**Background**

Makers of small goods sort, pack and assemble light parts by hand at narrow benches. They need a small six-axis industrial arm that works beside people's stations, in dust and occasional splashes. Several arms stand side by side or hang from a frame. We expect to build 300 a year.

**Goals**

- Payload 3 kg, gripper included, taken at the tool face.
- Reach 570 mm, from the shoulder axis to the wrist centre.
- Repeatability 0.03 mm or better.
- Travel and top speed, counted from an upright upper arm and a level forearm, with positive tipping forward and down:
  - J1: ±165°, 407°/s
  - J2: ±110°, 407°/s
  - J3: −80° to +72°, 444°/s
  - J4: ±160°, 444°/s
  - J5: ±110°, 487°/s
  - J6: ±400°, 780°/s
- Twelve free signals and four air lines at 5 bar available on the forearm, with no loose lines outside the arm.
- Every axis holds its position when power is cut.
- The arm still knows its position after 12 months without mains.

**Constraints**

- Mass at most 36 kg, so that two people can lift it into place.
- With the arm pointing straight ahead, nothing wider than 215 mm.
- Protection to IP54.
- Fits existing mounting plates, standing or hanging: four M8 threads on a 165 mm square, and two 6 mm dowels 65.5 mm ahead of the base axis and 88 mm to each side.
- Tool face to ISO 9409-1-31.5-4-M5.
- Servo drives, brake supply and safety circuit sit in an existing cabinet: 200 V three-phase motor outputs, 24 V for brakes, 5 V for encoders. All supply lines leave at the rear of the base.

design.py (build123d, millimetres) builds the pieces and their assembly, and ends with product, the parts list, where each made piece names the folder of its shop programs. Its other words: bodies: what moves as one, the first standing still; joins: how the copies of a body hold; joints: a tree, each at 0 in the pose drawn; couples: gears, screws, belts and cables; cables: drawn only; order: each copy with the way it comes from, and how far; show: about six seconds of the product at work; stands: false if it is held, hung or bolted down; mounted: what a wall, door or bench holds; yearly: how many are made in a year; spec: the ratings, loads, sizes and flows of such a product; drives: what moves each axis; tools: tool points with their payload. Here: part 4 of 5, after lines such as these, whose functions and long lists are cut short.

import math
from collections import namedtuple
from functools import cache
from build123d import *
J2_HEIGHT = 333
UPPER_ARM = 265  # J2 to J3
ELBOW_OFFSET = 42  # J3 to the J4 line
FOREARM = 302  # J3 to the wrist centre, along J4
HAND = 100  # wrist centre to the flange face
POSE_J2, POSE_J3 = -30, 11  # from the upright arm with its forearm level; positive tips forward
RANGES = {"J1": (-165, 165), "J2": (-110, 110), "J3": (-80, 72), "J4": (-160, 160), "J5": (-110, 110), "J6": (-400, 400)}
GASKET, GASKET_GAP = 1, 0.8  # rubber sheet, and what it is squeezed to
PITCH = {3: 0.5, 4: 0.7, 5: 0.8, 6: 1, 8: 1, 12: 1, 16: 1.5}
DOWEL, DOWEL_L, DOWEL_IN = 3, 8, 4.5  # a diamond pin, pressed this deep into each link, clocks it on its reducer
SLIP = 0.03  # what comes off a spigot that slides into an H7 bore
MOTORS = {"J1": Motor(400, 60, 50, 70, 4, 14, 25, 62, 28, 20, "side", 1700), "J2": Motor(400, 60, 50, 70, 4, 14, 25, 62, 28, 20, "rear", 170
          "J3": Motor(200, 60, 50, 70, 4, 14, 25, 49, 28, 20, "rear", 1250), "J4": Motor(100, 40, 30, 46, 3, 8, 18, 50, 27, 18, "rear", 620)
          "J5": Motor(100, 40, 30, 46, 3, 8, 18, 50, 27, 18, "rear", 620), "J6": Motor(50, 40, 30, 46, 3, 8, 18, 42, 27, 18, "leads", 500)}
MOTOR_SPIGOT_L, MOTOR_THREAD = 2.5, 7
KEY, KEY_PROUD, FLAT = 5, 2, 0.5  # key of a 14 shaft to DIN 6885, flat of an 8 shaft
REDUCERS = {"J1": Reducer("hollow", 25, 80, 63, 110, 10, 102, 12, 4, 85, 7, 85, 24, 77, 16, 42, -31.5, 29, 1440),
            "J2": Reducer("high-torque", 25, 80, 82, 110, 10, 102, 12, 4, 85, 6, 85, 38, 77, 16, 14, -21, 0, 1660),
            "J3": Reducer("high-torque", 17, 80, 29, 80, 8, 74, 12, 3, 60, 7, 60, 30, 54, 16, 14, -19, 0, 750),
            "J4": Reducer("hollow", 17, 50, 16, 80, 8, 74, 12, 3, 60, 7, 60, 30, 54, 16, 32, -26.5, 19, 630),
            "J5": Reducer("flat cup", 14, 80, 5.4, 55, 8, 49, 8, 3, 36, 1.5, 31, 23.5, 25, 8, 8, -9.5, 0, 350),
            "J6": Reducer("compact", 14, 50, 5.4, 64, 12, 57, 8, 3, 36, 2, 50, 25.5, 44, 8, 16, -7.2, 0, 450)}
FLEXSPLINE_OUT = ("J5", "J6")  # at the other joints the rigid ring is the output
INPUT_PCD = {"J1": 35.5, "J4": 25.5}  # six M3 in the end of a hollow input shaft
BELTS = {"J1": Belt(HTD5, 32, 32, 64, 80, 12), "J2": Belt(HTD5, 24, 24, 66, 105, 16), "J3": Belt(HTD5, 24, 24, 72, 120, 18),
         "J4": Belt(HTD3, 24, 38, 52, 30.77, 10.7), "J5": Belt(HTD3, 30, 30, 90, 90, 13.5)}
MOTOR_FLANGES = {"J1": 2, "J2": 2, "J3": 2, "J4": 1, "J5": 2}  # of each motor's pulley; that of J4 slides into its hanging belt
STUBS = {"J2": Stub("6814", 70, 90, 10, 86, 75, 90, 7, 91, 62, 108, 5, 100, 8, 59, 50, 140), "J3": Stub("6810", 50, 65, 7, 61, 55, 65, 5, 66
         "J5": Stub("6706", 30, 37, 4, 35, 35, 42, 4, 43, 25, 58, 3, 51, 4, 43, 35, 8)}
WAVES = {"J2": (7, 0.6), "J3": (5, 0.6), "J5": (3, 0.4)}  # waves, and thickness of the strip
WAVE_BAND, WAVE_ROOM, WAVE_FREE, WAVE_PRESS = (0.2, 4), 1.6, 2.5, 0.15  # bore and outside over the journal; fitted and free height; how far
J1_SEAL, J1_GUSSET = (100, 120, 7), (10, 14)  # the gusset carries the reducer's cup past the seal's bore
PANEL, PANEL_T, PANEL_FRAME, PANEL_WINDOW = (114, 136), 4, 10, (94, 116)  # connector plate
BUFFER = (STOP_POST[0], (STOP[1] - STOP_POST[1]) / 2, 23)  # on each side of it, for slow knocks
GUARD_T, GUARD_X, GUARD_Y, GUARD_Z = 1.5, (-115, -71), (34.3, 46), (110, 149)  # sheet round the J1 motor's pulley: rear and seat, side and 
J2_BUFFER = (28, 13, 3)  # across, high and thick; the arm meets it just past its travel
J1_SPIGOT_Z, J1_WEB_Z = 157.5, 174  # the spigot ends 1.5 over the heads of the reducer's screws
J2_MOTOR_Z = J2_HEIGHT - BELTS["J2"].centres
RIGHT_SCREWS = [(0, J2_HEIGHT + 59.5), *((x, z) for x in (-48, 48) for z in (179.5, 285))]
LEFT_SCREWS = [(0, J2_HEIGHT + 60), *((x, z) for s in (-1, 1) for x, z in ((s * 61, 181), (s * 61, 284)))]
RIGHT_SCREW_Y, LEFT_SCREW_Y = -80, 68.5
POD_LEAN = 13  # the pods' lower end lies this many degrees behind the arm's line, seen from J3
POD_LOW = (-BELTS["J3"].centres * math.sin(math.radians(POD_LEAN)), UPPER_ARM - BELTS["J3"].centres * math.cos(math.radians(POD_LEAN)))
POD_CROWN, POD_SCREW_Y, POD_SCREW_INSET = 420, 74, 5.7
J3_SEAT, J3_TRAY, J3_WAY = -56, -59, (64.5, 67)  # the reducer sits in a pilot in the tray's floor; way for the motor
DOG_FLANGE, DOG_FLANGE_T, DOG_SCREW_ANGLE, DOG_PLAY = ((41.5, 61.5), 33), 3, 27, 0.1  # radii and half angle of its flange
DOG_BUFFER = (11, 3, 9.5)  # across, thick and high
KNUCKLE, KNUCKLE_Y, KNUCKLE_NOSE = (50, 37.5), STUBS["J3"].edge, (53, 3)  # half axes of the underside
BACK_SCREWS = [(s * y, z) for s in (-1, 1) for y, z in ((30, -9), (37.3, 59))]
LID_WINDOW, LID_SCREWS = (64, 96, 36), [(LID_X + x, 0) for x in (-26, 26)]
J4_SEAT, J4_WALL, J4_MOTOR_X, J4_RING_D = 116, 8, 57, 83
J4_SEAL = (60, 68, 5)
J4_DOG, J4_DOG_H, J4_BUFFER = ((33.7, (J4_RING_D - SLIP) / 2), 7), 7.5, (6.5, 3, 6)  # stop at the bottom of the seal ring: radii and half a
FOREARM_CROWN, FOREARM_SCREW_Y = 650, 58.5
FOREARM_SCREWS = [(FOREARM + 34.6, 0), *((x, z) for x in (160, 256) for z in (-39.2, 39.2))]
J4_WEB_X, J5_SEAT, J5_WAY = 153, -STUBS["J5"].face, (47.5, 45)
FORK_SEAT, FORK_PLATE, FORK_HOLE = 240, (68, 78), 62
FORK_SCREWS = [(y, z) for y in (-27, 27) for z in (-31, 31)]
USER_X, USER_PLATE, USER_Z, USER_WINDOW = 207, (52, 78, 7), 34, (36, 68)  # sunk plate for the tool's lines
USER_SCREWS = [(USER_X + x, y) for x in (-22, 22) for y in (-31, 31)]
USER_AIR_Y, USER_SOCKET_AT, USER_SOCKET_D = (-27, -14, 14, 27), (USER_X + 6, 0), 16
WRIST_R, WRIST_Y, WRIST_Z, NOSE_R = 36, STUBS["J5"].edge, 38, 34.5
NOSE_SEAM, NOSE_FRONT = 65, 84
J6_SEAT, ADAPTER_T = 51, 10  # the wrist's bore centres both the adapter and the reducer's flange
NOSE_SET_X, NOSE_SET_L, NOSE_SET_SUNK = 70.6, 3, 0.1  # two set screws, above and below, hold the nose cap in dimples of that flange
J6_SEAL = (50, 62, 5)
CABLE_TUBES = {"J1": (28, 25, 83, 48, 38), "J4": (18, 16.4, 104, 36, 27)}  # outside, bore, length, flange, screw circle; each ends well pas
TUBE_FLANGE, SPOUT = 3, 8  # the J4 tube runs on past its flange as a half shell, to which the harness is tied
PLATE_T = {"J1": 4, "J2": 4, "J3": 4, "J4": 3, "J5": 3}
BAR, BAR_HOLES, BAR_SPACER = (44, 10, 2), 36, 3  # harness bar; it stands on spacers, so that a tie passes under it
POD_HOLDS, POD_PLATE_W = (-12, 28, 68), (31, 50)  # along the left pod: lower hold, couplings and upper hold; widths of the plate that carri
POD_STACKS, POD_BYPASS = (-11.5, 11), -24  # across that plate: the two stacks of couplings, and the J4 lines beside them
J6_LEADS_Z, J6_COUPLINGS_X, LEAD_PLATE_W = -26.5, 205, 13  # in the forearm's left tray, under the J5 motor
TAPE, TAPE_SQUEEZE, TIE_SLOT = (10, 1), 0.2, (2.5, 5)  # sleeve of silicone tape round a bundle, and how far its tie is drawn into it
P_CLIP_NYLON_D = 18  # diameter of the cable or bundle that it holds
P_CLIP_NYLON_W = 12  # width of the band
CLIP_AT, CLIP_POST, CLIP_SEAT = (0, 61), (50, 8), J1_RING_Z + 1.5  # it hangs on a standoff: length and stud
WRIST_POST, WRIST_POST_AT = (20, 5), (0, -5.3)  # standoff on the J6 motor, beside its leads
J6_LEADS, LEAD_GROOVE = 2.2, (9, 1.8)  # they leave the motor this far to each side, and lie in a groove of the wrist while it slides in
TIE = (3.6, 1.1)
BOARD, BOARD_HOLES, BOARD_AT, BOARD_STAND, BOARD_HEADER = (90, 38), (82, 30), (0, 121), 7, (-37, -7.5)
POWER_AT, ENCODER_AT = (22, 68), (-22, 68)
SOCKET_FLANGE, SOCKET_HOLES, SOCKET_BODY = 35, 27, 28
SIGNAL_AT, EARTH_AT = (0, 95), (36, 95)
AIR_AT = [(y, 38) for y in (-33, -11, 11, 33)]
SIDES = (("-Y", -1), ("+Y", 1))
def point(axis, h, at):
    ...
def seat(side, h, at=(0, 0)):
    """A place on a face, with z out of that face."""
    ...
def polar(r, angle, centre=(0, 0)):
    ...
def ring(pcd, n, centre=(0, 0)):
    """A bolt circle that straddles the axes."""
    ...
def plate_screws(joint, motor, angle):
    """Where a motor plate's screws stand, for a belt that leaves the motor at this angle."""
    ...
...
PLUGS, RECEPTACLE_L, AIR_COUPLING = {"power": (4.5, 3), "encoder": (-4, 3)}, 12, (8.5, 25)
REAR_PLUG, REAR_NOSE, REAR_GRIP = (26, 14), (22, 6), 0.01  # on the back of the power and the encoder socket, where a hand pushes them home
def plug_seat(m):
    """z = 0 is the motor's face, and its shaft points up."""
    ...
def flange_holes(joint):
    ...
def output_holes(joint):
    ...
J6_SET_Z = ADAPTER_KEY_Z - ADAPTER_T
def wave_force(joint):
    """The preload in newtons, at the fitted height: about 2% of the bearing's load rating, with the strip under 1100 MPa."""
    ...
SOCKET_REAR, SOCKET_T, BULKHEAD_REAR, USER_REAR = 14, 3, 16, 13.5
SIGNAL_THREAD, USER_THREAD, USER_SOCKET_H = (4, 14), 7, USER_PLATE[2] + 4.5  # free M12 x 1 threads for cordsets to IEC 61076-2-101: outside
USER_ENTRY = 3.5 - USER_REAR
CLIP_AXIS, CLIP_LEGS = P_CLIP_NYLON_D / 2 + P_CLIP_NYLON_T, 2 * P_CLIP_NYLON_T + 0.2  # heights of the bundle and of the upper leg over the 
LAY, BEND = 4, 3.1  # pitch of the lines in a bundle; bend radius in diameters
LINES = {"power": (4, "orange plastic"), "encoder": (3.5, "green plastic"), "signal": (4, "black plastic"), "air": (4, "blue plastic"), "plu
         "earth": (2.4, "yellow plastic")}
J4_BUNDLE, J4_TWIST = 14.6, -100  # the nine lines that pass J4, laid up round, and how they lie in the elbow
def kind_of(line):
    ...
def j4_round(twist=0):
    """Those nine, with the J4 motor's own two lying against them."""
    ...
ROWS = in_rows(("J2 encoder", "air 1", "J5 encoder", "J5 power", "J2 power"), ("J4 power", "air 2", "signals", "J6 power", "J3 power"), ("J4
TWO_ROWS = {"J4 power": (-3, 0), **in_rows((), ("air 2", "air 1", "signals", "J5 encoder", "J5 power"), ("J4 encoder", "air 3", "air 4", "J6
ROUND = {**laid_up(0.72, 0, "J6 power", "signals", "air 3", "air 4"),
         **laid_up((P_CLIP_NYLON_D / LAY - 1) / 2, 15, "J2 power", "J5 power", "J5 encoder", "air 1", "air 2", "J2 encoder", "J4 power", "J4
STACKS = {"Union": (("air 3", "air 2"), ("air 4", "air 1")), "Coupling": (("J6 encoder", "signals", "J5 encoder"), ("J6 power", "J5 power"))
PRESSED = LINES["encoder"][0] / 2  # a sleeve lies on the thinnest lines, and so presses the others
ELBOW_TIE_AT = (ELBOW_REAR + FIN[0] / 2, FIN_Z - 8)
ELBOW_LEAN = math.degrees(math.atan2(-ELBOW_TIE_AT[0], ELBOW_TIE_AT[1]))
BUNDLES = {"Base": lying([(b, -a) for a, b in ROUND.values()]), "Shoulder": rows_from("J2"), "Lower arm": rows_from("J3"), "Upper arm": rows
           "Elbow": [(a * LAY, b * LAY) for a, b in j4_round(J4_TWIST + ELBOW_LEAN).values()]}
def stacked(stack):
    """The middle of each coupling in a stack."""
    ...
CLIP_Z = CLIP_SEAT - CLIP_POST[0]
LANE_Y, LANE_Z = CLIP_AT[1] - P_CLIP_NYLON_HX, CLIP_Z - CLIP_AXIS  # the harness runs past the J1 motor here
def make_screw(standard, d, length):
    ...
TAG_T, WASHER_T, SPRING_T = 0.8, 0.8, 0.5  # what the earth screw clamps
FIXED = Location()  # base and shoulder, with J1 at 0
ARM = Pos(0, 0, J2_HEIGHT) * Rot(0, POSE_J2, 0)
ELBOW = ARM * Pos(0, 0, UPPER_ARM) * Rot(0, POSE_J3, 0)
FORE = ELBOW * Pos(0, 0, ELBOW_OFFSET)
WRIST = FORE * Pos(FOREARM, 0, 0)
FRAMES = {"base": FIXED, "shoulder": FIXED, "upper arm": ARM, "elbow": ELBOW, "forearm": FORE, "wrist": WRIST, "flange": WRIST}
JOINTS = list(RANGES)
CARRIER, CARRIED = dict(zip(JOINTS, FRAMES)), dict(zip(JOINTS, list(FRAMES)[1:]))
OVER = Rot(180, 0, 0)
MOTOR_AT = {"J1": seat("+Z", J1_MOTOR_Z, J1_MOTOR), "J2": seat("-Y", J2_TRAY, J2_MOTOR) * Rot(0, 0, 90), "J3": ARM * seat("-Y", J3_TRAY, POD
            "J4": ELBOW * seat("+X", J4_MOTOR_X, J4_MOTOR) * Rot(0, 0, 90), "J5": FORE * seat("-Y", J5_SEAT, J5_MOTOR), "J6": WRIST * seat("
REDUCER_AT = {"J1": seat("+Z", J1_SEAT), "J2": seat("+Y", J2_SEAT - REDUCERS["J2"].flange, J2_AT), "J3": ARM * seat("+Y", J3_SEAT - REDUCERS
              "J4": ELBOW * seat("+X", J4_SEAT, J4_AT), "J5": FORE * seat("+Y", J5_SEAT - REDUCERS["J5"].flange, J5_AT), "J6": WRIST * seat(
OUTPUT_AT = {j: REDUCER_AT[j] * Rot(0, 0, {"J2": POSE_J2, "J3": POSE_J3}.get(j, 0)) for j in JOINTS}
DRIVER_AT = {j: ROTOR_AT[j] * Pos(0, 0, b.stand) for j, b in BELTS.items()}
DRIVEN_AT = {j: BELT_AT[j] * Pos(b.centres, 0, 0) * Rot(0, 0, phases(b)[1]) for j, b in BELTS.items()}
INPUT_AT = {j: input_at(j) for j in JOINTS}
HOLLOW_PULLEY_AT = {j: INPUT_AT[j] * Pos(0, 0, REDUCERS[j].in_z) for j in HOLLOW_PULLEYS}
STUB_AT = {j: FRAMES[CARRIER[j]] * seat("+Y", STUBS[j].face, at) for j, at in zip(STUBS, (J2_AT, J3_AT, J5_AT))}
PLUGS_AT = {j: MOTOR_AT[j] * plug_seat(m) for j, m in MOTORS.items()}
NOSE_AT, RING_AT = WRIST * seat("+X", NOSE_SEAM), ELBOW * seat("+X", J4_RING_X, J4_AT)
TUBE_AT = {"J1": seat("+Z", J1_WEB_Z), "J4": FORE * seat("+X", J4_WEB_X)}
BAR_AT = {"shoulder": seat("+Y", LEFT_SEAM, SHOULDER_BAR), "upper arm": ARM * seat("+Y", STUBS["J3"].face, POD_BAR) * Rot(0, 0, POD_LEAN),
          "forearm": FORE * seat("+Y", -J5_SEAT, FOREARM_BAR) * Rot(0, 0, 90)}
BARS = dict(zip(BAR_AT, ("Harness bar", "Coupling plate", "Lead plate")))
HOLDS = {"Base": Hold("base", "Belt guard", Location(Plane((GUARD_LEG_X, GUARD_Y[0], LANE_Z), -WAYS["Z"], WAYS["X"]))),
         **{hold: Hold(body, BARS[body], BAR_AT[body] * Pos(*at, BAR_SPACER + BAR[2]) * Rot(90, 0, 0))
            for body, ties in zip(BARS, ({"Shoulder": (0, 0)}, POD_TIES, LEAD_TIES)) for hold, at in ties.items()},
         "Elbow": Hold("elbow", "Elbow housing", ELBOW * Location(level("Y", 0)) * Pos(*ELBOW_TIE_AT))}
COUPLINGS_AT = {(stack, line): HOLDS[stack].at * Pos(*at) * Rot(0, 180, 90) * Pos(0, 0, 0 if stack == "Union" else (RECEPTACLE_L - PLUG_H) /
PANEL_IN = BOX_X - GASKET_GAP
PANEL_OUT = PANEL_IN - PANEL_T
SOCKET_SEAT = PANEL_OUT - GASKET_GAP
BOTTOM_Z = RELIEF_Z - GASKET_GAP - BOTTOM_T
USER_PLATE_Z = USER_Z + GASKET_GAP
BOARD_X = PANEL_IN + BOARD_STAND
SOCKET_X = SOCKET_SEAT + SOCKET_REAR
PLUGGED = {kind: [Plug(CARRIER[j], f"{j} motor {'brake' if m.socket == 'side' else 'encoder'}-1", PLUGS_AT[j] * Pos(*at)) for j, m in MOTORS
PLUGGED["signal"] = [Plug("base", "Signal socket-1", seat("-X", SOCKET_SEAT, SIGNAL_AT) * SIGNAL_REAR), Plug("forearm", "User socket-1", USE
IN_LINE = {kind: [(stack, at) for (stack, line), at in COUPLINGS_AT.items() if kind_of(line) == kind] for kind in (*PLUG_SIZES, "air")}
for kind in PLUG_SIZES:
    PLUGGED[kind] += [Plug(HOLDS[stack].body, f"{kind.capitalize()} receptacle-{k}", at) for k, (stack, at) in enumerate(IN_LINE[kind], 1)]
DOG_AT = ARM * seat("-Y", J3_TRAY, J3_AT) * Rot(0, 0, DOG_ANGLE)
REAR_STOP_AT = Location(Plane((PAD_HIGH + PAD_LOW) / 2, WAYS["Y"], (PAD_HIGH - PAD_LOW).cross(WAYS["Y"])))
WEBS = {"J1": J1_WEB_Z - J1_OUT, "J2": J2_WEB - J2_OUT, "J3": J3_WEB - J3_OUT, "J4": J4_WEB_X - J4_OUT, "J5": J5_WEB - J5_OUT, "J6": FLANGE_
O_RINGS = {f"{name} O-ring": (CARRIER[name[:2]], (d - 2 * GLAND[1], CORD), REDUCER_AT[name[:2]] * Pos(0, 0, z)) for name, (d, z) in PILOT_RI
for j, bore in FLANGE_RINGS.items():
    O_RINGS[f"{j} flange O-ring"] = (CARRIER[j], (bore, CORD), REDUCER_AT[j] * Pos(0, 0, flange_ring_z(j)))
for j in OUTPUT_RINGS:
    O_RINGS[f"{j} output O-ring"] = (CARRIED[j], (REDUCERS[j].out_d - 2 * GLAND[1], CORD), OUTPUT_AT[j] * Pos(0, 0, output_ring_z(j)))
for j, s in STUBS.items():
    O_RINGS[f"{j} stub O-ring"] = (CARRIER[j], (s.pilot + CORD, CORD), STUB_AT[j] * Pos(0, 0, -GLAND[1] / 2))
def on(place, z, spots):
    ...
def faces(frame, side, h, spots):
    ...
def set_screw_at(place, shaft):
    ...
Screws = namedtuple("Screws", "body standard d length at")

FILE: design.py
SCREWS = {
    "Stop screw": Screws("base", "ISO4762", 6, 30, faces(FIXED, "+Z", STOP_HEAD_Z, STOP_SCREWS)),
    "Bottom screw": Screws("base", "ISO10642", 3, 8, faces(FIXED, "-Z", BOTTOM_Z, BOTTOM_SCREWS)),
    "Connector plate screw": Screws("base", "ISO7380", 4, 10, faces(FIXED, "-X", PANEL_OUT, PANEL_SCREWS)),
    "Socket screw": Screws("base", "ISO4762", 3, 8, faces(FIXED, "-X", SOCKET_SEAT - SOCKET_T, SOCKET_SCREWS)),
    "Board screw": Screws("base", "ISO4762", 3, 6, faces(FIXED, "+X", BOARD_X + BOARD_T, BOARD_SCREWS)),
    "Earth screw": Screws("base", "ISO4762", 4, 6, faces(FIXED, "+X", PANEL_IN + TAG_T + WASHER_T + SPRING_T, [EARTH_AT])),
    "Guard screw": Screws("base", "ISO4762", 4, 8, faces(FIXED, "-X", GUARD_X[1] - GUARD_T, GUARD_SCREWS)),
    "Clip screw": Screws("base", "ISO7380", 5, 10, faces(FIXED, "-Z", CLIP_Z - CLIP_LEGS, [CLIP_AT])),
    "Right shoulder cover screw": Screws("shoulder", "ISO4762", 4, 10, faces(FIXED, "-Y", RIGHT_SCREW_Y, RIGHT_SCREWS)),
    "Left shoulder cover screw": Screws("shoulder", "ISO4762", 4, 10, faces(FIXED, "+Y", LEFT_SCREW_Y, LEFT_SCREWS)),
    "Right arm cover screw": Screws("upper arm", "ISO4762", 4, 12, faces(ARM, "-Y", -POD_SCREW_Y, POD_SCREWS)),
    "Left arm cover screw": Screws("upper arm", "ISO4762", 4, 12, faces(ARM, "+Y", POD_SCREW_Y, POD_SCREWS)),
    "Elbow cover screw": Screws("elbow", "ISO4762", 4, 10, faces(ELBOW, "-X", BACK_SCREW_X, BACK_SCREWS)),
    "Belt cover screw": Screws("elbow", "ISO4762", 3, 10, faces(ELBOW, "+Z", TUBE_TOP - LID_SINK, LID_SCREWS)),
    "J3 dog screw": Screws("upper arm", "ISO4762", 4, 12, faces(ARM, "-Y", J3_TRAY - DOG_FLANGE_T, DOG_SCREWS)),
    "Nose cap screw": Screws("wrist", "ISO4026", 3, NOSE_SET_L, [NOSE_AT * seat(side, s * (NOSE_R - NOSE_SET_SUNK), (0, NOSE_SET_X - NOSE_SEAM)) for side, s in SIDES]),
    "Right forearm cover screw": Screws("forearm", "ISO4762", 4, 10, faces(FORE, "-Y", -FOREARM_SCREW_Y, FOREARM_SCREWS)),
    "Left forearm cover screw": Screws("forearm", "ISO4762", 4, 10, faces(FORE, "+Y", FOREARM_SCREW_Y, FOREARM_SCREWS)),
    "Fork plate screw": Screws("forearm", "ISO7380", 3, 8, faces(FORE, "+X", FORK_SEAT + GASKET_GAP + FORK_PLATE_T, FORK_SCREWS)),
    "User plate screw": Screws("forearm", "ISO10642", 3, 12, faces(FORE, "+Z", USER_PLATE_Z + USER_PLATE[2], USER_SCREWS)),
    "J6 set screw": Screws("J6 rotor", "ISO4026", 3, 4, [set_screw_at(INPUT_AT["J6"] * Pos(0, 0, J6_SET_Z), MOTORS["J6"].shaft)]),
}
for j, flange_l, output_l, motor_l in zip(JOINTS, (16, 16, 16, 20, 14, 30), (16, 16, 12, 12, 10, 10), (10, 10, 10, 8, 8, 16)):
    r, m, standard = REDUCERS[j], MOTORS[j], "ISO7380" if j == "J5" else "ISO4762"  # low heads clear the J5 belt and the J6 motor
    heads = on(REDUCER_AT[j] * OVER, 0, flange_holes(j)) if j in STUBS else on(REDUCER_AT[j], r.flange + (RING_T - RING_SINK) * (j == "J4"), flange_holes(j))
    SCREWS[f"{j} reducer screw"] = Screws(CARRIER[j], standard, r.screw, flange_l, heads)
    SCREWS[f"{j} output screw"] = Screws(CARRIED[j], standard, r.screw, output_l, on(OUTPUT_AT[j], r.out_z + WEBS[j], output_holes(j)))
    SCREWS[f"{j} motor screw"] = Screws(CARRIER[j], "ISO10642", m.screw, motor_l, on(MOTOR_AT[j], PLATE_T.get(j, ADAPTER_T), ring(m.pcd, 4)))
for j in BELTS:
    m, behind = MOTORS[j], j in HOLLOW_PULLEYS  # at J1 and J4 the plate is screwed from the motor's side
    heads = on(MOTOR_AT[j] * OVER, 0, plate_screws(j, (0, 0), 0)) if behind else on(MOTOR_AT[j], PLATE_T[j], plate_screws(j, (0, 0), 0))
    SCREWS[f"{j} plate screw"] = Screws(CARRIER[j], "ISO4762", m.screw, 10 if m.screw == 4 else 8, heads)
    SCREWS[f"{j} motor set screw"] = Screws(f"{j} rotor", "ISO4026", *set_screw(m.shaft)[:2], [set_screw_at(DRIVER_AT[j], m.shaft)])
for j, length in zip(HOLLOW_PULLEYS, (12, 30)):
    SCREWS[f"{j} pulley screw"] = Screws(f"{j} input", "ISO4762", 3, length, on(HOLLOW_PULLEY_AT[j] * OVER, HOLLOW_PULLEYS[j][0], ring(INPUT_PCD[j], 6)))
    SCREWS[f"{j} tube screw"] = Screws(CARRIED[j], "ISO4762", 3, 8, on(TUBE_AT[j], TUBE_FLANGE, ring(CABLE_TUBES[j][4], 4)))
for j, s in STUBS.items():
    SCREWS[f"{j} stub screw"] = Screws(CARRIER[j], "ISO4762", 3, 8 if j == "J5" else 10, on(STUB_AT[j], s.flange, ring(s.pcd, s.n)))
    SCREWS[f"{j} input set screw"] = Screws(f"{j} input", "ISO4026", *set_screw(REDUCERS[j].in_d)[:2], [set_screw_at(DRIVEN_AT[j], REDUCERS[j].in_d)])
for body, place in BAR_AT.items():
    SCREWS[f"{body.capitalize()} bar screw"] = Screws(body, "ISO10642" if body == "upper arm" else "ISO4762", 3, 10, on(place, BAR_SPACER + BAR[2], bar_screws((0, 0))))


def screws(name):
    s = SCREWS[name]
    return [at * make_screw(s.standard, s.d, s.length) for at in s.at]


# ================================================================ pieces, bodies and joints
# the castings are heat treated to T6 at the foundry and the stubs come tempered; neither is a step of its own
WHITE, CAST, STEEL, SHEET = "#e6e6e4 paint", "aluminium A356", "alloy steel 42CrMo4", "steel DC01"
PIECES, BODIES = {}, {name: [] for name in [*FRAMES, *(f"{j} rotor" for j in JOINTS), *(f"{j} input" for j in BELTS)]}
COUNT = {}


def enter(name, bodies, entry):
    """Lists a piece, with one copy on each of the bodies."""
    PIECES[name], COUNT[name] = entry, len(bodies)
    for k, body in enumerate(bodies, 1):
        BODIES[body].append(f"{name}-{k}")


def made(name, body, material, finish, count=1):
    enter(name, [body] * count if isinstance(body, str) else body, {"folder": name.lower().replace(" ", "_"), "material": material, "finish": finish})


def bought(name, body, label, material, finish, grams, count=1, **more):
    enter(name, [body] * count if isinstance(body, str) else body, {"bought": label, "material": material, "finish": finish, "grams": round(grams, 1), **more})


def xyz(v):
    return [round(c, 4) for c in v]


def tapped(d, spots, top, floor):
    return [{"male": False, "d": d, "pitch": PITCH[d], "from": [*at, top], "to": [*at, floor]} for at in spots]


def cross_thread(d, start, end, z=0):
    return [{"male": False, "d": d, "pitch": PITCH[d], "from": [end, 0, z], "to": [start, 0, z]}]


def stem(d, top, end):
    return [{"male": True, "d": d, "pitch": PITCH[d], "from": [0, 0, top], "to": [0, 0, end]}]


def pulley_entry(name, body, belt, teeth, bore, flanges):
    tooth, (thread, _, _) = belt.tooth, set_screw(bore)
    root = pitch_r(tooth, teeth) - tooth.land - tooth.depth
    rims = ("no flanges", "one flange", "two flanges")[flanges]
    bought(name, body, f"timing pulley {tooth.name}, {teeth} teeth, {tooth.width} mm belt, {rims}, no hub, bore {bore}" + ", keyway" * (bore > 10), "aluminium 6061", "aluminium",
           math.pi * (root + 1.5) ** 2 * (tooth.face + 2) * 0.0025, threads=cross_thread(thread, bore / 2 + KEY_PROUD * (bore > 10), root))


for name, body in (("Base", "base"), ("Shoulder", "shoulder"), ("Right shoulder cover", "shoulder"), ("Left shoulder cover", "shoulder"), ("Upper arm", "upper arm"), ("Right arm cover", "upper arm"),
                   ("Left arm cover", "upper arm"), ("Elbow housing", "elbow"), ("Elbow cover", "elbow"), ("Forearm", "forearm"), ("Wrist body", "wrist")):
    made(name, body, CAST, WHITE)
made("Forearm cover", "forearm", CAST, WHITE, 2)
made("Belt cover", "elbow", "aluminium 6061-T6", WHITE)
made("Stop block", "base", "mild steel S235", WHITE)
made("J3 stop dog", "upper arm", "steel C45", WHITE)
made("J4 belt spring", "elbow", "spring steel", "black steel", 2)
made("Belt guard", "base", SHEET, "zinc steel")
made("J1 seal sleeve", "shoulder", STEEL, "ground steel")
made("Shoulder cap", "shoulder", "aluminium 6061-T6", WHITE)
made("Nose cap", "wrist", "aluminium 6061-T6", WHITE)
made("Tool flange", "flange", "steel C45", "blackened steel")
made("J4 seal ring", "elbow", "aluminium 7075-T6", "aluminium")
made("J6 adapter", "wrist", "aluminium 6061-T6", "aluminium")
made("User plate", "forearm", "aluminium 6061-T6", "aluminium")
made("Bottom plate", "base", SHEET, "zinc steel")
made("Connector plate", "base", "mild steel S235", "zinc steel")
made("Fork plate", "forearm", "aluminium 5052-H32", WHITE)
for body, name in BARS.items():
    made(name, body, SHEET, "zinc steel")
made("Battery board", "base", "FR4", "green")
for name, bodies in zip(GASKETS, (["shoulder"], ["shoulder"], ["upper arm"] * 2, ["elbow"], ["forearm"] * 2, ["base"], ["base"], ["base"] * 2, ["base"] * (len(AIR_AT) + 1), ["forearm"], ["forearm"], ["elbow"])):
    made(name, bodies, "rubber NBR", "#b4b4b2 rubber")

for j in JOINTS:
    m, r, body, spinning = MOTORS[j], REDUCERS[j], CARRIER[j], f"{j} input" if j in BELTS else f"{j} rotor"
    motor = f"AC servo motor {m.watts} W 200 V, {m.frame} mm frame, {m.watts / 314:.2f} N m, 6600 rpm, shaft {m.shaft} x {m.shaft_l}, with 24 V spring brake, thermistor and 23 bit multi-turn encoder, for {j}"
    motor += ", on flying leads" * (m.socket == "leads")
    mouth, floor = ((plug_seat(m) * Pos(*WRIST_POST_AT, z)).position for z in (0, -WRIST_POST[1] - 1))
    post = [{"male": False, "d": 3, "pitch": PITCH[3], "from": xyz(mouth), "to": xyz(floor)}] * (j == "J6")
    bought(f"{j} motor stator", body, motor, "steel and copper", "black paint", m.grams * 0.52, threads=tapped(m.screw, ring(m.pcd, 4), 0, -MOTOR_THREAD - 0.5))
    bought(f"{j} motor rotor", f"{j} rotor", motor, "steel", "bright steel", m.grams * 0.18)
    bought(f"{j} motor brake", body, motor, "steel and copper", "grey steel", m.grams * 0.24, threads=post)
    bought(f"{j} motor encoder", body, motor, "PBT", "dark red plastic", m.grams * 0.06)
    reducer = f"strain wave reducer, {r.kind} unit {r.size}, {r.ratio} to 1, {r.rated} N m, with crossed roller bearing"
    shares = (0.42, 0.33, 0.25) if r.bore else (0.65, 0.25, 0.1) if j == "J5" else (0.38, 0.47, 0.15)
    inner = tapped(3, ring(INPUT_PCD[j], 6), r.in_z, r.in_z + 6) if r.bore else cross_thread(3, m.shaft / 2, r.in_d / 2, J6_SET_Z) if j == "J6" else []
    bought(f"{j} reducer housing", body, reducer, "alloy steel", "grey steel", r.grams * shares[0])
    bought(f"{j} reducer output", CARRIED[j], reducer, "bearing steel", "bright steel", r.grams * shares[1], threads=tapped(r.screw, output_holes(j), r.out_z, r.out_z - 2.5 * r.screw))
    bought(f"{j} wave generator", spinning, reducer, "alloy steel", "bright steel", r.grams * shares[2], threads=inner)
for j, b in BELTS.items():
    made(f"{j} motor plate", CARRIER[j], "mild steel S235", "zinc steel")
    pulley_entry(f"{j} motor pulley", f"{j} rotor", b, b.driver, MOTORS[j].shaft, MOTOR_FLANGES[j])
    bought(f"{j} belt", CARRIER[j], f"timing belt {b.tooth.name}, {b.tooth.width} wide, endless, {b.teeth * b.tooth.pitch} long, {b.teeth} teeth", "rubber", "black rubber",
           b.teeth * b.tooth.pitch ** 2 * b.tooth.width * 0.0007, flexible=True)
for j in HOLLOW_PULLEYS:
    made(f"{j} pulley", f"{j} input", "aluminium 7075-T6", "aluminium")
made("J1 cable tube", "shoulder", "acetal (POM)", "white plastic")
made("J4 cable tube", "forearm", "aluminium 6061-T6", "aluminium")
SEALS = {"J1": J1_SEAL, "J4": J4_SEAL, "J6": J6_SEAL, **{j: (s.neck, s.seal_od, s.seal) for j, s in STUBS.items()}}
for j, (d, od, w) in SEALS.items():
    bought(f"{j} seal", CARRIED[j] if j in STUBS else CARRIER[j], f"rotary shaft seal {d} x {od} x {w}, type A, nbr", "rubber", "black rubber", (od * od - d * d) * w * 0.0016)
for j, s in STUBS.items():
    pulley_entry(f"{j} pulley", f"{j} input", BELTS[j], BELTS[j].driven, REDUCERS[j].in_d, 0)
    made(f"{j} stub", CARRIER[j], STEEL, "bright steel")
    bearing = f"thin section ball bearing {s.bearing}-2RS, {s.d} x {s.od} x {s.width}"
    bought(f"{j} bearing outer ring", CARRIED[j], bearing, "bearing steel", "ground steel", s.grams * 0.62)
    bought(f"{j} bearing inner ring", CARRIER[j], bearing, "bearing steel", "ground steel", s.grams * 0.38)
    waves, thick = WAVES[j]
    washer = f"wave spring washer, {waves} waves, {s.d + WAVE_BAND[0]} x {s.d + WAVE_BAND[1]} x {thick}, free height {WAVE_FREE}, {wave_force(j):.0f} N at {WAVE_ROOM}"
    bought(f"{j} wave washer", CARRIER[j], washer, "spring steel", "black steel", s.d * thick * 0.048, flexible=True)
POLES = {"power": ("2 x 3 poles at 3 mm pitch, 250 V 8.5 A, for motor, earth and brake", "black plastic", 2), "encoder": ("2 x 4 poles at 1.5 mm pitch, 50 V 1 A, for encoder and screen", "white plastic", 1),
         "signal": ("2 x 6 poles at 1 mm pitch, 50 V 1 A", "grey plastic", 1)}
for kind, (poles, finish, grams) in POLES.items():
    bought(f"{kind.capitalize()} plug", [plug.body for plug in PLUGGED[kind]], f"keyed and latched crimp plug, {poles}", "PBT", finish, grams)
    bought(f"{kind.capitalize()} receptacle", [HOLDS[stack].body for stack, _ in IN_LINE[kind]], f"keyed in-line crimp receptacle, {poles}", "PBT", finish, grams)
bought("Air coupling", "upper arm", "push-in straight union, 4 mm tube, 10 bar", "PBT", "grey plastic", 2, len(IN_LINE["air"]))
bought("Power rear plug", "base", "keyed and latched circular crimp plug, 37 poles, 250 V 10 A", "PBT", "black plastic", 18)
bought("Encoder rear plug", "base", "keyed and latched circular crimp plug, 26 poles, shielded", "PBT", "grey plastic", 14)
BUFFERS = {"Stop buffer": ("base", BUFFER, "Stop block", 2), "J2 buffer": ("shoulder", J2_BUFFER, "Shoulder", 1), "J3 buffer": ("upper arm", DOG_BUFFER, "J3 stop dog", 2),
           "J4 buffer": ("elbow", J4_BUFFER, "J4 seal ring", 2)}
for name, (body, size, _, count) in BUFFERS.items():
    bought(name, body, "polyurethane bumper pad, 90 Shore A, {:g} x {:g} x {:g}".format(*size), "polyurethane rubber", "#c8c8c4 rubber", math.prod(size) * 0.0012, count)
bought("Power socket", "base", "circular feed-through socket with flange, 37 poles, 250 V 10 A, IP67", "zinc", "nickel", 75)
bought("Encoder socket", "base", "circular feed-through socket with flange, 26 poles, shielded, IP67", "zinc", "nickel", 60)
bought("Signal socket", "base", "M12 panel connector, male, 12 poles, 30 V 1.5 A, with a header at the back", "brass", "nickel", 18, threads=stem(12, 0, -BULKHEAD_REAR))
bought("Air union", "base", "push-in bulkhead union, 4 mm tube, M12 x 1, 10 bar", "brass", "nickel", 16, len(AIR_AT), threads=stem(12, 0, -BULKHEAD_REAR))
bought("User socket", "forearm", "M12 panel socket, female, 12 poles, 30 V 1.5 A, body M16 x 1.5, with a header at the side", "brass", "nickel", 28,
       threads=stem(USER_SOCKET_D, 0, USER_SOCKET_H) + tapped(12, [(0, 0)], USER_SOCKET_H, USER_SOCKET_H - USER_THREAD))
bought("Air elbow", "forearm", "push-in swivel elbow, 4 mm tube, M5, 10 bar", "brass", "nickel", 5, len(USER_PORTS), threads=stem(5, 0, 3.5))
for name, body, count, d, (length, stud), grams in (("Board standoff", "base", 4, 3, (BOARD_STAND, PANEL_T), 1.6), ("Clip standoff", "base", 1, 5, CLIP_POST, 23), ("Wrist standoff", "wrist", 1, 3, WRIST_POST, 4)):
    bought(name, body, f"hexagon standoff M{d} x {length}, male and female, stud {stud}", "brass", "nickel", grams, count, threads=stem(d, 0, -stud) + tapped(d, [(0, 0)], length, length - stud - 2))
bought("Harness clip", "base", f"nylon P-clip {P_CLIP_NYLON_D} mm, {P_CLIP_NYLON_W} wide, M5, black", "pa6", "black plastic", 1.78)
for hold in BUNDLES:
    bought(f"{hold} sleeve", HOLDS[hold].body, f"self-fusing silicone tape, {TAPE[0]} wide, wound {TAPE[1]} thick", "silicone", "black rubber", 0.6, flexible=True)
for hold, body in (*((hold, h.body) for hold, h in HOLDS.items()), ("Forearm", "forearm"), ("Wrist", "wrist")):
    bought(f"{hold} tie", body, f"cable tie {TIE[0]} x 140, nylon, 180 N", "nylon", "white plastic", 0.5, flexible=True)
enter("Earth washer", ["base"], {"bought": "ISO7089 M4"})
enter("Earth spring washer", ["base"], {"bought": "DIN137 M4"})
bought("Earth tag", "base", "ring terminal M4, 1.5 mm2", "copper", "tin", 0.7)
for body in BARS:
    bought(f"{body.capitalize()} bar spacer", body, f"spacer sleeve 3.2 x 6 x {BAR_SPACER}", "aluminium", "aluminium", 0.2, 2)
enter("Panel nut", ["base"] * (len(AIR_AT) + 1), {"bought": "ISO4035 M12x1"})
bought("Dowel", [CARRIED[j] for j in JOINTS], f"diamond locating pin {DOWEL} x {DOWEL_L}, hardened and ground, shank m6 x {DOWEL_IN}, head {DOWEL - SLIP:.2f}", "steel", "ground steel", 0.4)
for name, (body, (bore, cord), _) in O_RINGS.items():
    enter(name, [body], {"bought": f"ORING {bore}x{cord}"})
for name, s in SCREWS.items():
    outside = any(word in name for word in ("cover", "Stop", "Connector", "Socket", "Bottom", "Fork", "User"))
    enter(name, [s.body] * len(s.at), {"bought": f"{s.standard} M{s.d}x{s.length}", **({"finish": "zinc steel"} if outside else {})})


def heading(place, *local):
    """A direction given in a place's own axes."""
    return xyz((place * Pos(*local)).position - place.position)


def hinge(name, body, moves, place, **more):
    return {"name": name, "type": "hinge", "on": body, "moves": moves, "at": xyz(place.position), "axis": heading(place, 0, 0, 1), **more}


POSE = {"J2": POSE_J2, "J3": POSE_J3}
HINGES = [hinge(j, CARRIER[j], CARRIED[j], REDUCER_AT[j], range=[end - POSE.get(j, 0) for end in RANGES[j]]) for j in JOINTS]
HINGES += [hinge(f"{j} input", CARRIER[j], f"{j} input", REDUCER_AT[j]) for j in BELTS]
HINGES += [hinge(f"{j} rotor", CARRIER[j], f"{j} rotor", MOTOR_AT[j] * (OVER if j in STUBS else Location())) for j in JOINTS]
# a flexspline as the output turns against the input at the nominal ratio; a rigid ring turns with it, at one more
COUPLES = [{"follows": f"{j} input" if j in BELTS else f"{j} rotor", "drive": j, "ratio": -r.ratio if j in FLEXSPLINE_OUT else r.ratio + 1,
            "between": [f"{j} wave generator-1", f"{j} reducer output-1"], "unit": True} for j, r in REDUCERS.items()]
COUPLES += [{"follows": f"{j} rotor", "drive": f"{j} input", "between": [f"{j} motor pulley-1", f"{j} pulley-1"], "belt": f"{j} belt-1"} for j in BELTS]
# rated and peak torque: the lesser of the reducer's rating and motor torque x ratio x 0.7
RATINGS = {"J1": (63, 137, 407), "J2": (72, 178, 407), "J3": (29, 56, 444), "J4": (16, 34, 444), "J5": (5.4, 16, 487), "J6": (5.4, 16, 780)}

DRIVES = [{"joint": j, "by": [f"{j} motor stator-1", f"{j} motor rotor-1"], "rated": rated, "peak": peak, "speed": speed, "brake": True} for j, (rated, peak, speed) in RATINGS.items()]
LINKS = dict(zip(JOINTS, ("Shoulder", "Upper arm", "Elbow housing", "Forearm", "Wrist body", "Tool flange")))
JOINS = [["Shoulder cap-1", "Shoulder-1", "press"], ["J1 seal-1", "Base-1", "press"], ["J4 seal-1", "J4 seal ring-1", "press"], ["J6 seal-1", "Nose cap-1", "press"],
         ["J1 seal sleeve-1", "Shoulder-1", "glue"]]
JOINS += [[f"{j} {part}-1", f"{LINKS[j]}-1", "press"] for j in STUBS for part in ("seal", "bearing outer ring")]
JOINS += [["Forearm tie-1", "J4 cable tube-1", "tie"], ["Wrist tie-1", "Wrist standoff-1", "tie"], *([f"{hold} tie-1", f"{h.host}-1", "tie"] for hold, h in HOLDS.items())]
JOINS += [[f"{hold} tie-1", f"{hold} sleeve-1", "tie"] for hold in BUNDLES]
JOINS += [[f"{stack} tie-1", f"{kind.capitalize()} {'coupling' if kind == 'air' else 'receptacle'}-{k}", "tie"] for kind, places in IN_LINE.items() for k, (stack, _) in enumerate(places, 1)]
JOINS += [[f"{name}-{k + 1}", f"{host}-1", "glue"] for name, (_, _, host, count) in BUFFERS.items() for k in range(count)]
JOINS += [[f"Dowel-{k}", f"{LINKS[j]}-1", "press"] for k, j in enumerate(JOINTS, 1)]
# the plugs are pushed in and latch
JOINS += [[f"{kind.capitalize()} plug-{k}", plug.host, "press"] for kind, plugs in PLUGGED.items() for k, plug in enumerate(plugs, 1)]
JOINS += [[f"{kind} rear plug-1", f"{kind} socket-1", "press"] for kind in ("Power", "Encoder")]
# Every screw is fitted with medium-strength thread locker, which a key undoes. Listed, as glue, are the threads that it must also seal,
# because they pass through an outer wall, and the J3 dog and J4 ring, which are bedded in flange sealant
HOSTS = dict(zip(JOINTS, ("Base", *LINKS.values())))
SEALED = {**{f"{j} {kind} screw": HOSTS[j] for j in STUBS for kind in ("reducer", "stub")}, **dict.fromkeys(("J4 reducer screw", "J4 seal ring", "Belt cover screw"), HOSTS["J4"]),
          **dict.fromkeys(("Socket screw", "Board standoff"), "Connector plate"), **dict.fromkeys(("User socket", "Air elbow"), "User plate"), "User plate screw": "Forearm", "Nose cap screw": "Nose cap",
          **dict.fromkeys(("J3 stop dog", "J3 dog screw"), "Upper arm")}
JOINS += [[f"{name}-{k + 1}", f"{host}-1", "glue"] for name, host in SEALED.items() for k in range(COUNT[name])]


# ================================================================ order of assembly
def put(names, place=None, local=(0, 0, 1), travel=420):
    """One step: all copies of the named pieces, or the copies named, come along a direction of a place."""
    names = [names] if isinstance(names, str) else names
    copies = [c for n in names for c in ([f"{n}-{k + 1}" for k in range(COUNT[n])] if n in COUNT else [n])]
    return {"put": copies, **({"from": heading(place, *local), "travel": travel} if place is not None else {})}


def drive_in(name):
    return put(name, SCREWS[name].at[0])


def group(name, steps, place, local=(0, 0, 1)):
    return [{"group": name, "steps": steps}, put(f"@{name}", place, local)]


def unit(joint, kind):
    return [f"{joint} {part}" for part in {"motor": ("motor stator", "motor rotor", "motor brake", "motor encoder"), "reducer": ("reducer housing", "reducer output", "wave generator")}[kind]]


BACK = (0, 0, -1)


def pinned(j):
    """A link takes its dowel on the bench, so that no reducer bears the press."""
    return [put(LINKS[j]), put(f"Dowel-{JOINTS.index(j) + 1}", REDUCER_AT[j], BACK)]


def gear_steps(j):
    """The reducer with its pulley and O-rings."""
    steps = [put(unit(j, "reducer")), put(f"{j} pulley", REDUCER_AT[j], BACK), drive_in(f"{j} input set screw" if j in STUBS else f"{j} pulley screw")]
    steps += [put(name, REDUCER_AT[j], BACK if name == "J4 flange O-ring" else (0, 0, 1)) for name in O_RINGS if name.startswith(j) and "stub" not in name]
    return group(f"{j} gear", steps, REDUCER_AT[j], BACK if j in STUBS else (0, 0, 1))


def motor_steps(j):
    """The motor with its plate and pulley, and the belt; the plate is screwed tight at the belt's tension."""
    steps = [put(unit(j, "motor")), put(f"{j} motor plate", MOTOR_AT[j]), drive_in(f"{j} motor screw"), put(f"{j} motor pulley", MOTOR_AT[j]), drive_in(f"{j} motor set screw")]
    motor = group(f"{j} motor", steps, MOTOR_AT[j], (0, 0, 1) if j in STUBS else BACK)
    belt = {"put": [f"{j} belt-1"], "in_place": "wound"}  # endless: hooked behind the loose motor's flange and slid onto the other pulley
    return [*motor, belt, drive_in(f"{j} plate screw")]


def fork_steps(j, place, local):
    """A link goes into its fork, and the reducer comes from the right."""
    return [*group(f"{j} link", pinned(j), place, local), *gear_steps(j), drive_in(f"{j} reducer screw"), drive_in(f"{j} output screw")]


def stub_steps(j):
    """From the left, the bearing is pressed home by its outer ring, then the seal; the stub slides in."""
    far = [put([f"{j} bearing outer ring", f"{j} bearing inner ring"], STUB_AT[j]), put(f"{j} seal", STUB_AT[j])]
    stub = [put(f"{j} stub"), put(f"{j} stub O-ring", STUB_AT[j], BACK), put(f"{j} wave washer", STUB_AT[j], BACK)]
    return [*far, *group(f"{j} far side", stub, STUB_AT[j]), drive_in(f"{j} stub screw")]


def tied(hold):
    return [*[{"put": [f"{hold} sleeve-1"], "in_place": "wound"}] * (hold in BUNDLES), {"put": [f"{hold} tie-1"], "in_place": "tied"}]


def coupled(stack):
    """Each coupling is closed in the hand and laid on its plate; a tie goes round the stack."""
    steps = []
    for line in stacked(stack):
        kind, at = kind_of(line), COUPLINGS_AT[stack, line]
        half = f"{kind.capitalize()} {'coupling' if kind == 'air' else 'receptacle'}-{IN_LINE[kind].index((stack, at)) + 1}"
        plugs = [put(f"{kind.capitalize()} plug-{k}", at) for k, plug in enumerate(PLUGGED.get(kind, ()), 1) if plug.host == half]
        steps += group(f"{stack} {line}", [put(half), *plugs], HOLDS[stack].at, (0, 1, 0)) if plugs else [put(half, HOLDS[stack].at, (0, 1, 0))]
    return [*steps, *tied(stack)]


def hollow_steps(j):
    return [drive_in(f"{j} output screw"), put(f"{j} cable tube", TUBE_AT[j]), drive_in(f"{j} tube screw")]


def closed(gasket, cover, screw):
    return [put(gasket, SCREWS[screw].at[0]), put(cover, SCREWS[screw].at[0]), drive_in(screw)]


OUT, IN = (-1, 0, 0), (1, 0, 0)
ORDER = [
    put("Base"), put("Stop block", FIXED), drive_in("Stop screw"), put("Stop buffer", FIXED),
    *gear_steps("J1"), drive_in("J1 reducer screw"), put("J1 seal", FIXED), *motor_steps("J1"),
    {"put": ["Belt guard-1"], "path": [[0, 0, -12], [-150, 0, 0]]}, drive_in("Guard screw"),
    *group("turret", [*pinned("J1"), put("J1 seal sleeve", FIXED, BACK)], FIXED), *hollow_steps("J1"), put("Shoulder cap", FIXED), put("J2 buffer", REAR_STOP_AT),
    *fork_steps("J2", ARM, (0, 0, 1)), *stub_steps("J2"),
    *fork_steps("J3", ARM, (0, 0, 1)), *stub_steps("J3"), *group("J3 stop", [put("J3 stop dog"), put("J3 buffer", DOG_AT, BACK)], DOG_AT), drive_in("J3 dog screw"),
    *gear_steps("J4"), *group("J4 ring", [put("J4 seal ring"), put("J4 seal", RING_AT, BACK)], RING_AT), drive_in("J4 reducer screw"), put("J4 buffer", RING_AT),
    # the J4 belt comes in on the motor's pulley, and a finger leads it onto the other one, which lies under the top window;
    # the plate's screws stay slack until the belt cover presses the springs, and are then tightened through the rear window
    *motor_steps("J4"), put("J4 belt spring", ELBOW), *closed("Belt gasket", "Belt cover", "Belt cover screw"),
    *group("J4 link", pinned("J4"), RING_AT), *hollow_steps("J4"), *closed("Fork gasket", "Fork plate", "Fork plate screw"),
    *fork_steps("J5", FORE, IN),
    *group("J6 drive", [put(unit("J6", "motor")), put("J6 adapter", WRIST, IN), drive_in("J6 motor screw"), put(unit("J6", "reducer"), WRIST, IN), drive_in("J6 set screw"),
                        *(put(name, WRIST, IN) for name in ("J6 pilot O-ring", "J6 cap O-ring"))], WRIST, IN),
    drive_in("J6 reducer screw"), *group("nose", [put("Nose cap"), put("J6 seal", WRIST, OUT)], WRIST, IN), *(put(f"Nose cap screw-{k}", at) for k, at in enumerate(SCREWS["Nose cap screw"].at, 1)),
    *group("J6 link", pinned("J6"), WRIST, IN), drive_in("J6 output screw"),
    # the J6 motor's leads go ahead of it and out at the left, where they are tied before the stub is threaded over them
    put("Wrist standoff", PLUGS_AT["J6"]), *tied("Wrist"), *stub_steps("J5"),
    # the two harnesses, made and tested on the bench with all their plugs, are drawn in here: one up from the base, and one both ways from the elbow's rear window
    put("Clip standoff", FIXED, BACK), put("Harness clip", FIXED, BACK), drive_in("Clip screw"), *tied("Base"), *tied("Elbow"), *tied("Forearm"),
    *(step for j in STUBS for step in motor_steps(j)),
    *(put([f"{kind.capitalize()} plug-{k}" for kind in PLUGS], PLUGS_AT[j]) for k, j in enumerate(JOINTS[:-1], 1)),
    *(step for body, place in BAR_AT.items() for step in (put(f"{body.capitalize()} bar spacer", place), put(BARS[body], place), drive_in(f"{body.capitalize()} bar screw"))),
    *(step for stack in STACKS for step in coupled(stack)), *(step for hold in ("Shoulder", "Lower arm", "Upper arm", "J6 lead") for step in tied(hold)),
    # the user plate and the connector plate are built on the bench, and take their plugs and tubes just outside their windows
    put("User gasket", FORE), *group("user lines", [put("User plate"), put("User socket", FORE, BACK), put("Air elbow", FORE, BACK), put("Signal plug-2", FORE, OUT)], FORE), drive_in("User plate screw"),
    put("Connector gasket", FIXED, OUT),
    *group("connectors", [put("Connector plate"), put(["Socket gasket", "Union gasket"], FIXED, OUT), put(["Power socket", "Encoder socket"], FIXED, OUT), drive_in("Socket screw"),
                          put(["Signal socket", "Air union"], FIXED, OUT), put("Panel nut", FIXED, IN),
                          *(put(name, FIXED, IN) for name in ("Earth tag", "Earth washer", "Earth spring washer")), drive_in("Earth screw"),
                          put("Board standoff", FIXED, IN), put("Battery board", FIXED, IN), drive_in("Board screw"),
                          put(["Power rear plug", "Encoder rear plug", "Signal plug-1"], FIXED, IN)], FIXED, OUT),
    drive_in("Connector plate screw"),
    *closed("Bottom gasket", "Bottom plate", "Bottom screw"),
    *closed("Right shoulder gasket", "Right shoulder cover", "Right shoulder cover screw"), *closed("Left shoulder gasket", "Left shoulder cover", "Left shoulder cover screw"),
    *closed("Arm gasket-1", "Right arm cover", "Right arm cover screw"), *closed("Arm gasket-2", "Left arm cover", "Left arm cover screw"),
    *closed("Elbow gasket", "Elbow cover", "Elbow cover screw"),
    *closed("Forearm gasket-1", "Forearm cover-1", "Right forearm cover screw"), *closed("Forearm gasket-2", "Forearm cover-2", "Left forearm cover screw"),
]


# ================================================================ harness
# Rails, all from the cabinet, which is left out:
#   200 V three-phase from one servo drive to each motor, 8.4 A peak at J1 and J2, 4.8 A at J3, 2.7 A at J4 to J6: "Jn power", 4 x 0.5 mm2 with earth
#   24 V 2 A from the brake outputs, 0.3 A to each brake: two more cores, 0.14 mm2, of "Jn power"
#   5 V 1 A from the drives' encoder ports, 0.15 A to each encoder with its RS-485 pair and motor temperature: "Jn encoder", 3 x 2 x 0.09 mm2, screened from socket to plug
#   3.6 V 0.6 mA from the lithium cell on the battery board: "battery plus" and "battery minus" to the encoder socket, then one pair of each "Jn encoder"
#   30 V 0.5 A on each of twelve free signals: "signals"; 5 bar: "air 1" to "air 4"; protective earth: "earth", from the power socket to its screw
# Each link is earthed through its own motor's earth core and flange. The cabinet fuses every rail and trips a drive on its motor's thermistor; the cell has its fuse on the board.
# The two-channel stop circuit in the cabinet takes the torque off all drives and drops the 24 V, so that the brakes close.
# No line has a jacket: each is loose, fine-stranded cores in thin-wall ETFE (1.3 across for 0.5 mm2 at 600 V, 0.8 for brakes and signals, 0.7 for encoders)
# under a PTFE wrap, so that they slide as a joint twists. On each link the lines are cleaned, taped and tied, a motor's own two among them; between the holds they are greased and slack.
# The lower harness runs from plugs behind the connector plate to the J1 to J4 motors and to nine couplings in the left pod; the upper one from there to the J5 motor,
# the J6 motor's leads and the user plate. A new J1 belt is passed over the plugs in the base, and a new J4 belt over the couplings, once these are drawn into the elbow.
BOX_LOOP, J1_LOOP = (-126, 112), (56, 22)  # in the box, its plane and top; under J1, its front and bottom
J1_LEADS = (-139, 19.5, 50)  # the J1 motor's own lines lie on the box's floor: rear, height and side
# the user's lines go down, across and up in the forearm: the plane in which each starts, its track from the inside, and its plane at the top
USER_LOOP = {"air 1": (2, 0, 2), "air 2": (1, 0, 1), "signals": (1, 1, 0), "air 3": (0, 0, -1), "air 4": (0, 1, -2)}
USER_TRACK, TRACK = (-29.3, -29.6), 4.3  # side and bottom of the inner track; pitch of tracks and planes
COUPLED = None  # in a line's corners: it ends here, in a coupling, and goes on from the other half


def strand(slots, across, *corners):
    """The corners of one line in a bundle that follows these corners. slots is its place in the bundle, or a list with one for each corner."""
    points = [Vector(c) for c in corners]
    runs = [(b - a).normalized() for a, b in zip(points, points[1:])]
    u, v, line = Vector(across), runs[0].cross(Vector(across)), []
    for corner, (a, b), before, after in zip(points, slots if isinstance(slots, list) else [slots] * len(points), runs[:1] + runs, runs + runs[-1:]):
        mitre, offset = (before + after).normalized(), (u * a + v * b) * LAY
        line.append(corner + offset - before * (offset.dot(mitre) / before.dot(mitre)))
        u, v = (w - mitre * 2 * w.dot(mitre) for w in (u, v))
    return line


def bent(d, corners):
    """Points and headings of a line, with its corners rounded; each corner comes with the link that it lies on."""
    bodies, points = [body for body, _ in corners], [(FRAMES[body] * Pos(Vector(c))).position for body, c in corners]
    runs = [(b - a).normalized() for a, b in zip(points, points[1:])]
    marks = [(bodies[0], points[0], runs[0])]
    for body, corner, before, after in zip(bodies[1:], points[1:], runs, runs[1:]):
        half = math.radians(before.get_angle(after)) / 2
        lead, middle = BEND * d * math.tan(half), (body, corner + (after - before) * BEND * d * math.tan(half / 2) / (2 * math.cos(half)), (before + after).normalized())
        marks += [(body, corner - before * lead, before), *[middle] * (half > 0.4), (body, corner + after * lead, after)] if half > 0.03 else [middle]
    return [[body, xyz(p), xyz(t)] for body, p, t in [*marks, (bodies[-1], points[-1], runs[-1])]]


def own(body, place, *local):
    """A point of a place, on the link that carries it."""
    return (FRAMES[body].inverse() * place * Pos(*local)).position


def held(hold, *local):
    return own(HOLDS[hold].body, HOLDS[hold].at, *local)


def plug_side(name, s, away):
    """The last corner of a line, and its end on one of the two narrow sides of the plug on its motor."""
    joint, kind = name.split()
    return [own(CARRIER[joint], PLUGS_AT[joint] * Pos(*PLUGS[kind]), 0, s * k, PLUG_H / 2) for k in (away, PLUG_SIZES[kind][1] / 2)]


def through_coupling(stack, name, before, after):
    """A corner this far before its coupling, the two ends, and a corner after it."""
    half = AIR_COUPLING[1] / 2 if kind_of(name) == "air" else (PLUG_H + RECEPTACLE_L) / 2
    at = lambda z: held(stack, *stacked(stack)[name], z)
    return [*[at(-half - before)] * bool(before), at(-half), COUPLED, at(half), at(half + after)]


def source(name):
    """Where a line leaves its union or plug behind the connector plate."""
    if not name.startswith("J"):
        return (SOCKET_SEAT + BULKHEAD_REAR + PLUG_H, *SIGNAL_AT) if name == "signals" else (SOCKET_SEAT + BULKHEAD_REAR, *AIR_AT[int(name[-1]) - 1])
    (y, z), k = POWER_AT if "power" in name else ENCODER_AT, int(name[1]) - 1
    return SOCKET_X + REAR_PLUG[1], y + 2.5 * (1 - 2 * (k % 2)), z + 3.8 * (k - 2.5)


def in_base(name):
    """A loop behind the belt guard lets the connector plate be drawn off and unplugged; past the tie and the clip, a free loop takes up the turn of J1."""
    x, y, z = source(name)
    if name.startswith("J1"):
        (rear, floor, side), (_, end) = J1_LEADS, plug_side(name, 1, 0)
        side = math.copysign(side, y)
        return [(x, y, z), (rear, y, z), (rear, y, floor), (rear, side, floor), (end.X, side, floor), (end.X, end.Y, floor), end]
    (plane, top), (ahead, low), (u, v) = BOX_LOOP, J1_LOOP, ROUND[name]
    last, *line = strand((u, -v), (1, 0, 0), (0, 0, J1_WEB_Z), (0, 0, low), (ahead, 0, low), (ahead, LANE_Y, low), (ahead, LANE_Y, LANE_Z), (CLIP_AT[0], LANE_Y, LANE_Z), (plane, LANE_Y, LANE_Z),
                         (plane, LANE_Y, top), (plane, -LANE_Y, top), (plane, -LANE_Y, min(z, top - 34)))[:0:-1]
    return [(x, y, z), (last.X, y, z), *[last] * (y - last.Y > 2 * BEND * LAY + 1), *line]


def in_shoulder(name):
    """Under the J2 motor and up the left cheek; that motor's own lines turn back to it above the bar."""
    low, out = J2_MOTOR_Z - 41, held("Shoulder", 0, LAY + PRESSED + TAPE[1]).Y
    line = strand(ROWS[name], (1, 0, 0), (0, 0, J1_WEB_Z), (0, 0, low), (0, out, low), (0, out, J2_HEIGHT), (0, 0, J2_HEIGHT))[1:-1]
    if name.startswith("J2"):
        (x, y, _), bar = line[1], SHOULDER_BAR[1]
        s = int(math.copysign(1, x))
        return [*line[:2], (x, y, bar + 18), (s * 33, y, bar + 18), (s * 33, y, bar - 14), *plug_side(name, s, 27 - s * PLUGS["power"][1])]
    return line


def in_upper_arm(name):
    """Up the waist and along the J3 motor to the coupling plate; that motor's own lines turn back to it above the lower hold."""
    up, (a, b), middle = 90 - POD_LEAN, ROWS[name], LAY + PRESSED + TAPE[1]
    at, y = lambda y, r: point("Y", y, polar(r, up, POD_LOW)), held("Lower arm", 0, middle).Y
    line = strand((a, b), (1, 0, 0), (0, 14, 0), (0, -5, 0), (-12, -5, 50), (-24, -5, 84), at(-5, -40), at(34, -37.5))[1:5]
    rest = strand((a, b), point("Y", 0, polar(1, -POD_LEAN)), at(-5, -40), at(34, -37.5), at(y, -29), at(y, POD_HOLDS[2] + 10), at(y + 10, POD_HOLDS[2] + 30), (0, y + 10, UPPER_ARM), (0, 0, UPPER_ARM))[1:-1]
    on_plate = lambda across, r: held("Lower arm", across, middle + b * LAY, r - POD_HOLDS[0])
    if name.startswith("J3"):
        out = 36 + 3 * b
        return [*line, *rest[:2], on_plate(a * LAY, 6), on_plate(out, 6) + Vector(0, 3, 0), *plug_side(name, 1, out - PLUGS["power"][1])]
    aside = [on_plate(POD_BYPASS, POD_HOLDS[1] + k) for k in (-16, 16)] if name.startswith("J4") else through_coupling("Union" if "air" in name else "Coupling", name, 6.5, 6.5)
    return [*line, *rest[:2], on_plate(a * LAY, POD_HOLDS[0] + 10.5), *aside, on_plate(a * LAY, POD_HOLDS[2] - 10.5), *rest[2:]]


def in_elbow(name):
    """Up beside the J4 motor to the tie in the rear window, and from there down to that motor or forward, free to twist."""
    y, (x, z), axis = MOTORS["J4"].frame / 2 + 1.5 * LAY + 0.6, ELBOW_TIE_AT, ELBOW_OFFSET
    slots = [TWO_ROWS[name]] * 3 + [j4_round(J4_TWIST)[name]] * 5
    line = strand(slots, point("Y", 0, polar(1, ELBOW_LEAN)), (0, KNUCKLE_Y, 0), (0, y, 0), (x * 0.5, y, z * 0.5), (x, y - 1, z), (x, -23, z), (x + 36, -23, z - 2), (J4_MOTOR_X - 25, 0, axis), (J4_MOTOR_X, 0, axis))[1:-1]
    if name.startswith("J4"):
        corner, end = plug_side(name, -1, 22 + 4.5 * ("encoder" in name))
        return [*line[:3], (line[2].X, corner.Y, line[2].Z), corner, end]
    return line


def in_forearm(name):
    """The user's lines make a loop, so that their plate lifts clear; the J6 lines end in couplings, and the motor's leads curl round J5."""
    u, v = j4_round()[name]
    y, z, free = v * LAY, -u * LAY, J4_WEB_X + TUBE_FLANGE + SPOUT
    tie, plane = (free - TIE[0], y, z), lambda k: free + 12.5 + k * TRACK
    if name in USER_LOOP:
        (x, port), reach = (USER_SOCKET_AT, USER_SOCKET_D / 2 + 2 + PLUG_H) if name == "signals" else (USER_PORTS[int(name[-1]) - 1], 4.5)
        (first, track, top), high = USER_LOOP[name], USER_PLATE_Z + USER_ENTRY
        side, low = (k - track * TRACK for k in USER_TRACK)
        turn = (plane(top), side, high if port - side > 2 * BEND * LAY else 0)
        return [tie, (plane(first), y, z), (plane(first), y + 2, low), (plane(first), side, low), turn, (plane(top), port, high), (x - reach, port, high)]
    k = 1 if "power" in name else -1
    if name.startswith("J5"):
        corner, end = plug_side(name, -1, 23 + 2 * k)
        return [tie, (plane(k < 0), y, z), (plane(k < 0), corner.Y, corner.Z), corner, end]
    coupling, (across, up), high = through_coupling("J6 coupling", name, 0, 4.5), BUNDLES["J6 lead"][k < 0], 12 - J5_SEAT
    loop = strand((0.55 * k, 0), (0, 0, 1), (FOREARM, 0, 0), (FOREARM, high, 0), (FOREARM, high, 28.5), (FOREARM - 30, high, 28.5), (FOREARM - 34, high, J6_LEADS_Z), (FOREARM_BAR[0], high, J6_LEADS_Z))
    taped = [held("J6 lead", across, up, along) for along in (-9.5, 8)]
    return [tie, (plane(k > 0), y, z), (plane(k > 0), coupling[0].Y, coupling[0].Z), *coupling, *taped, (FOREARM - 34, loop[4].Y, taped[0].Z), *loop[3:0:-1]]


def in_wrist(name):
    return [own("wrist", PLUGS_AT["J6"], -J6_LEADS if "power" in name else J6_LEADS, 0, z) for z in (WRIST_POST[0] - TIE[0], -PLUG_NOSE)]


def cable(name, corners):
    d, finish = LINES[kind_of(name)]
    return {"name": name, "d": d, "finish": finish, "through": bent(d, corners)}


def harness_line(name):
    """A line, as one cable from each coupling to the next."""
    lengths = [[]]
    for body, corners in zip(FRAMES, (in_base, in_shoulder, in_upper_arm, in_elbow, in_forearm, in_wrist)[:int(name[1]) if name.startswith("J") else 5]):
        for corner in corners(name):
            lengths.append([]) if corner is COUPLED else lengths[-1].append((body, corner))
    return [cable(name + part, corners) for part, corners in zip(("", ", upper", ", motor lead"), lengths)]


def socket_side(at, aside):
    """The leads that stay on the connector plate enter a socket from above."""
    return PANEL_IN + 4.5, at[0] + aside, at[1] + math.sqrt((SOCKET_BODY / 2) ** 2 - aside ** 2)

def battery_lead(pole, aside):
    (y, z), bow, end = (a + b for a, b in zip(BOARD_AT, BOARD_HEADER)), BOARD_X + 14, socket_side(ENCODER_AT, aside)
    return cable(f"battery {pole}", [("base", p) for p in ((BOARD_X + BOARD_T, y + aside, z), (bow, y + aside, z), (bow, y + aside, end[2] + 10), (*end[:2], end[2] + 10), end)])


def earth_lead():
    (y, z), start = EARTH_AT, socket_side(POWER_AT, -5)
    return cable("earth", [("base", p) for p in (start, (*start[:2], z), (PANEL_IN + 2, y - 10, z))])


CABLES = [*(length for name in ("J1 power", "J1 encoder", *ROWS) for length in harness_line(name)), battery_lead("plus", -1), battery_lead("minus", 1), earth_lead()]


if __name__ == "__main__":
    forearm_cover = make_forearm_cover()
    assembly = Compound(children=[
        FIXED * make_base(),  # Base-1
        FIXED * make_stop_block(),  # Stop block-1
        FIXED * make_shoulder(),  # Shoulder-1
        FIXED * make_right_shoulder_cover(),  # Right shoulder cover-1
        FIXED * make_left_shoulder_cover(),  # Left shoulder cover-1
        ARM * make_upper_arm(),  # Upper arm-1
        ARM * make_right_arm_cover(),  # Right arm cover-1
        ARM * make_left_arm_cover(),  # Left arm cover-1
        ELBOW * make_elbow_housing(),  # Elbow housing-1
        ELBOW * make_elbow_cover(),  # Elbow cover-1
        FORE * make_forearm(),  # Forearm-1
        WRIST * make_wrist_body(),  # Wrist body-1
        FORE * OVER * forearm_cover,  # Forearm cover-1
        FORE * forearm_cover,  # Forearm cover-2
        seat("+Z", CAP_Z) * make_shoulder_cap(),  # Shoulder cap-1
        NOSE_AT * make_nose_cap(),  # Nose cap-1
        Pos(0, 0, J1_SPIGOT_Z) * make_j1_seal_sleeve(),  # J1 seal sleeve-1
        ELBOW * Pos(0, 0, LID_SEAT) * make_belt_cover(),  # Belt cover-1
        WRIST * seat("+X", HAND) * make_tool_flange(),  # Tool flange-1
        RING_AT * make_j4_seal_ring(),  # J4 seal ring-1
        MOTOR_AT["J6"] * make_j6_adapter(),  # J6 adapter-1
        FORE * Pos(0, 0, USER_PLATE_Z) * make_user_plate(),  # User plate-1
        Pos(0, 0, BOTTOM_Z) * make_bottom_plate(),  # Bottom plate-1
        seat("+X", PANEL_OUT) * make_connector_plate(),  # Connector plate-1
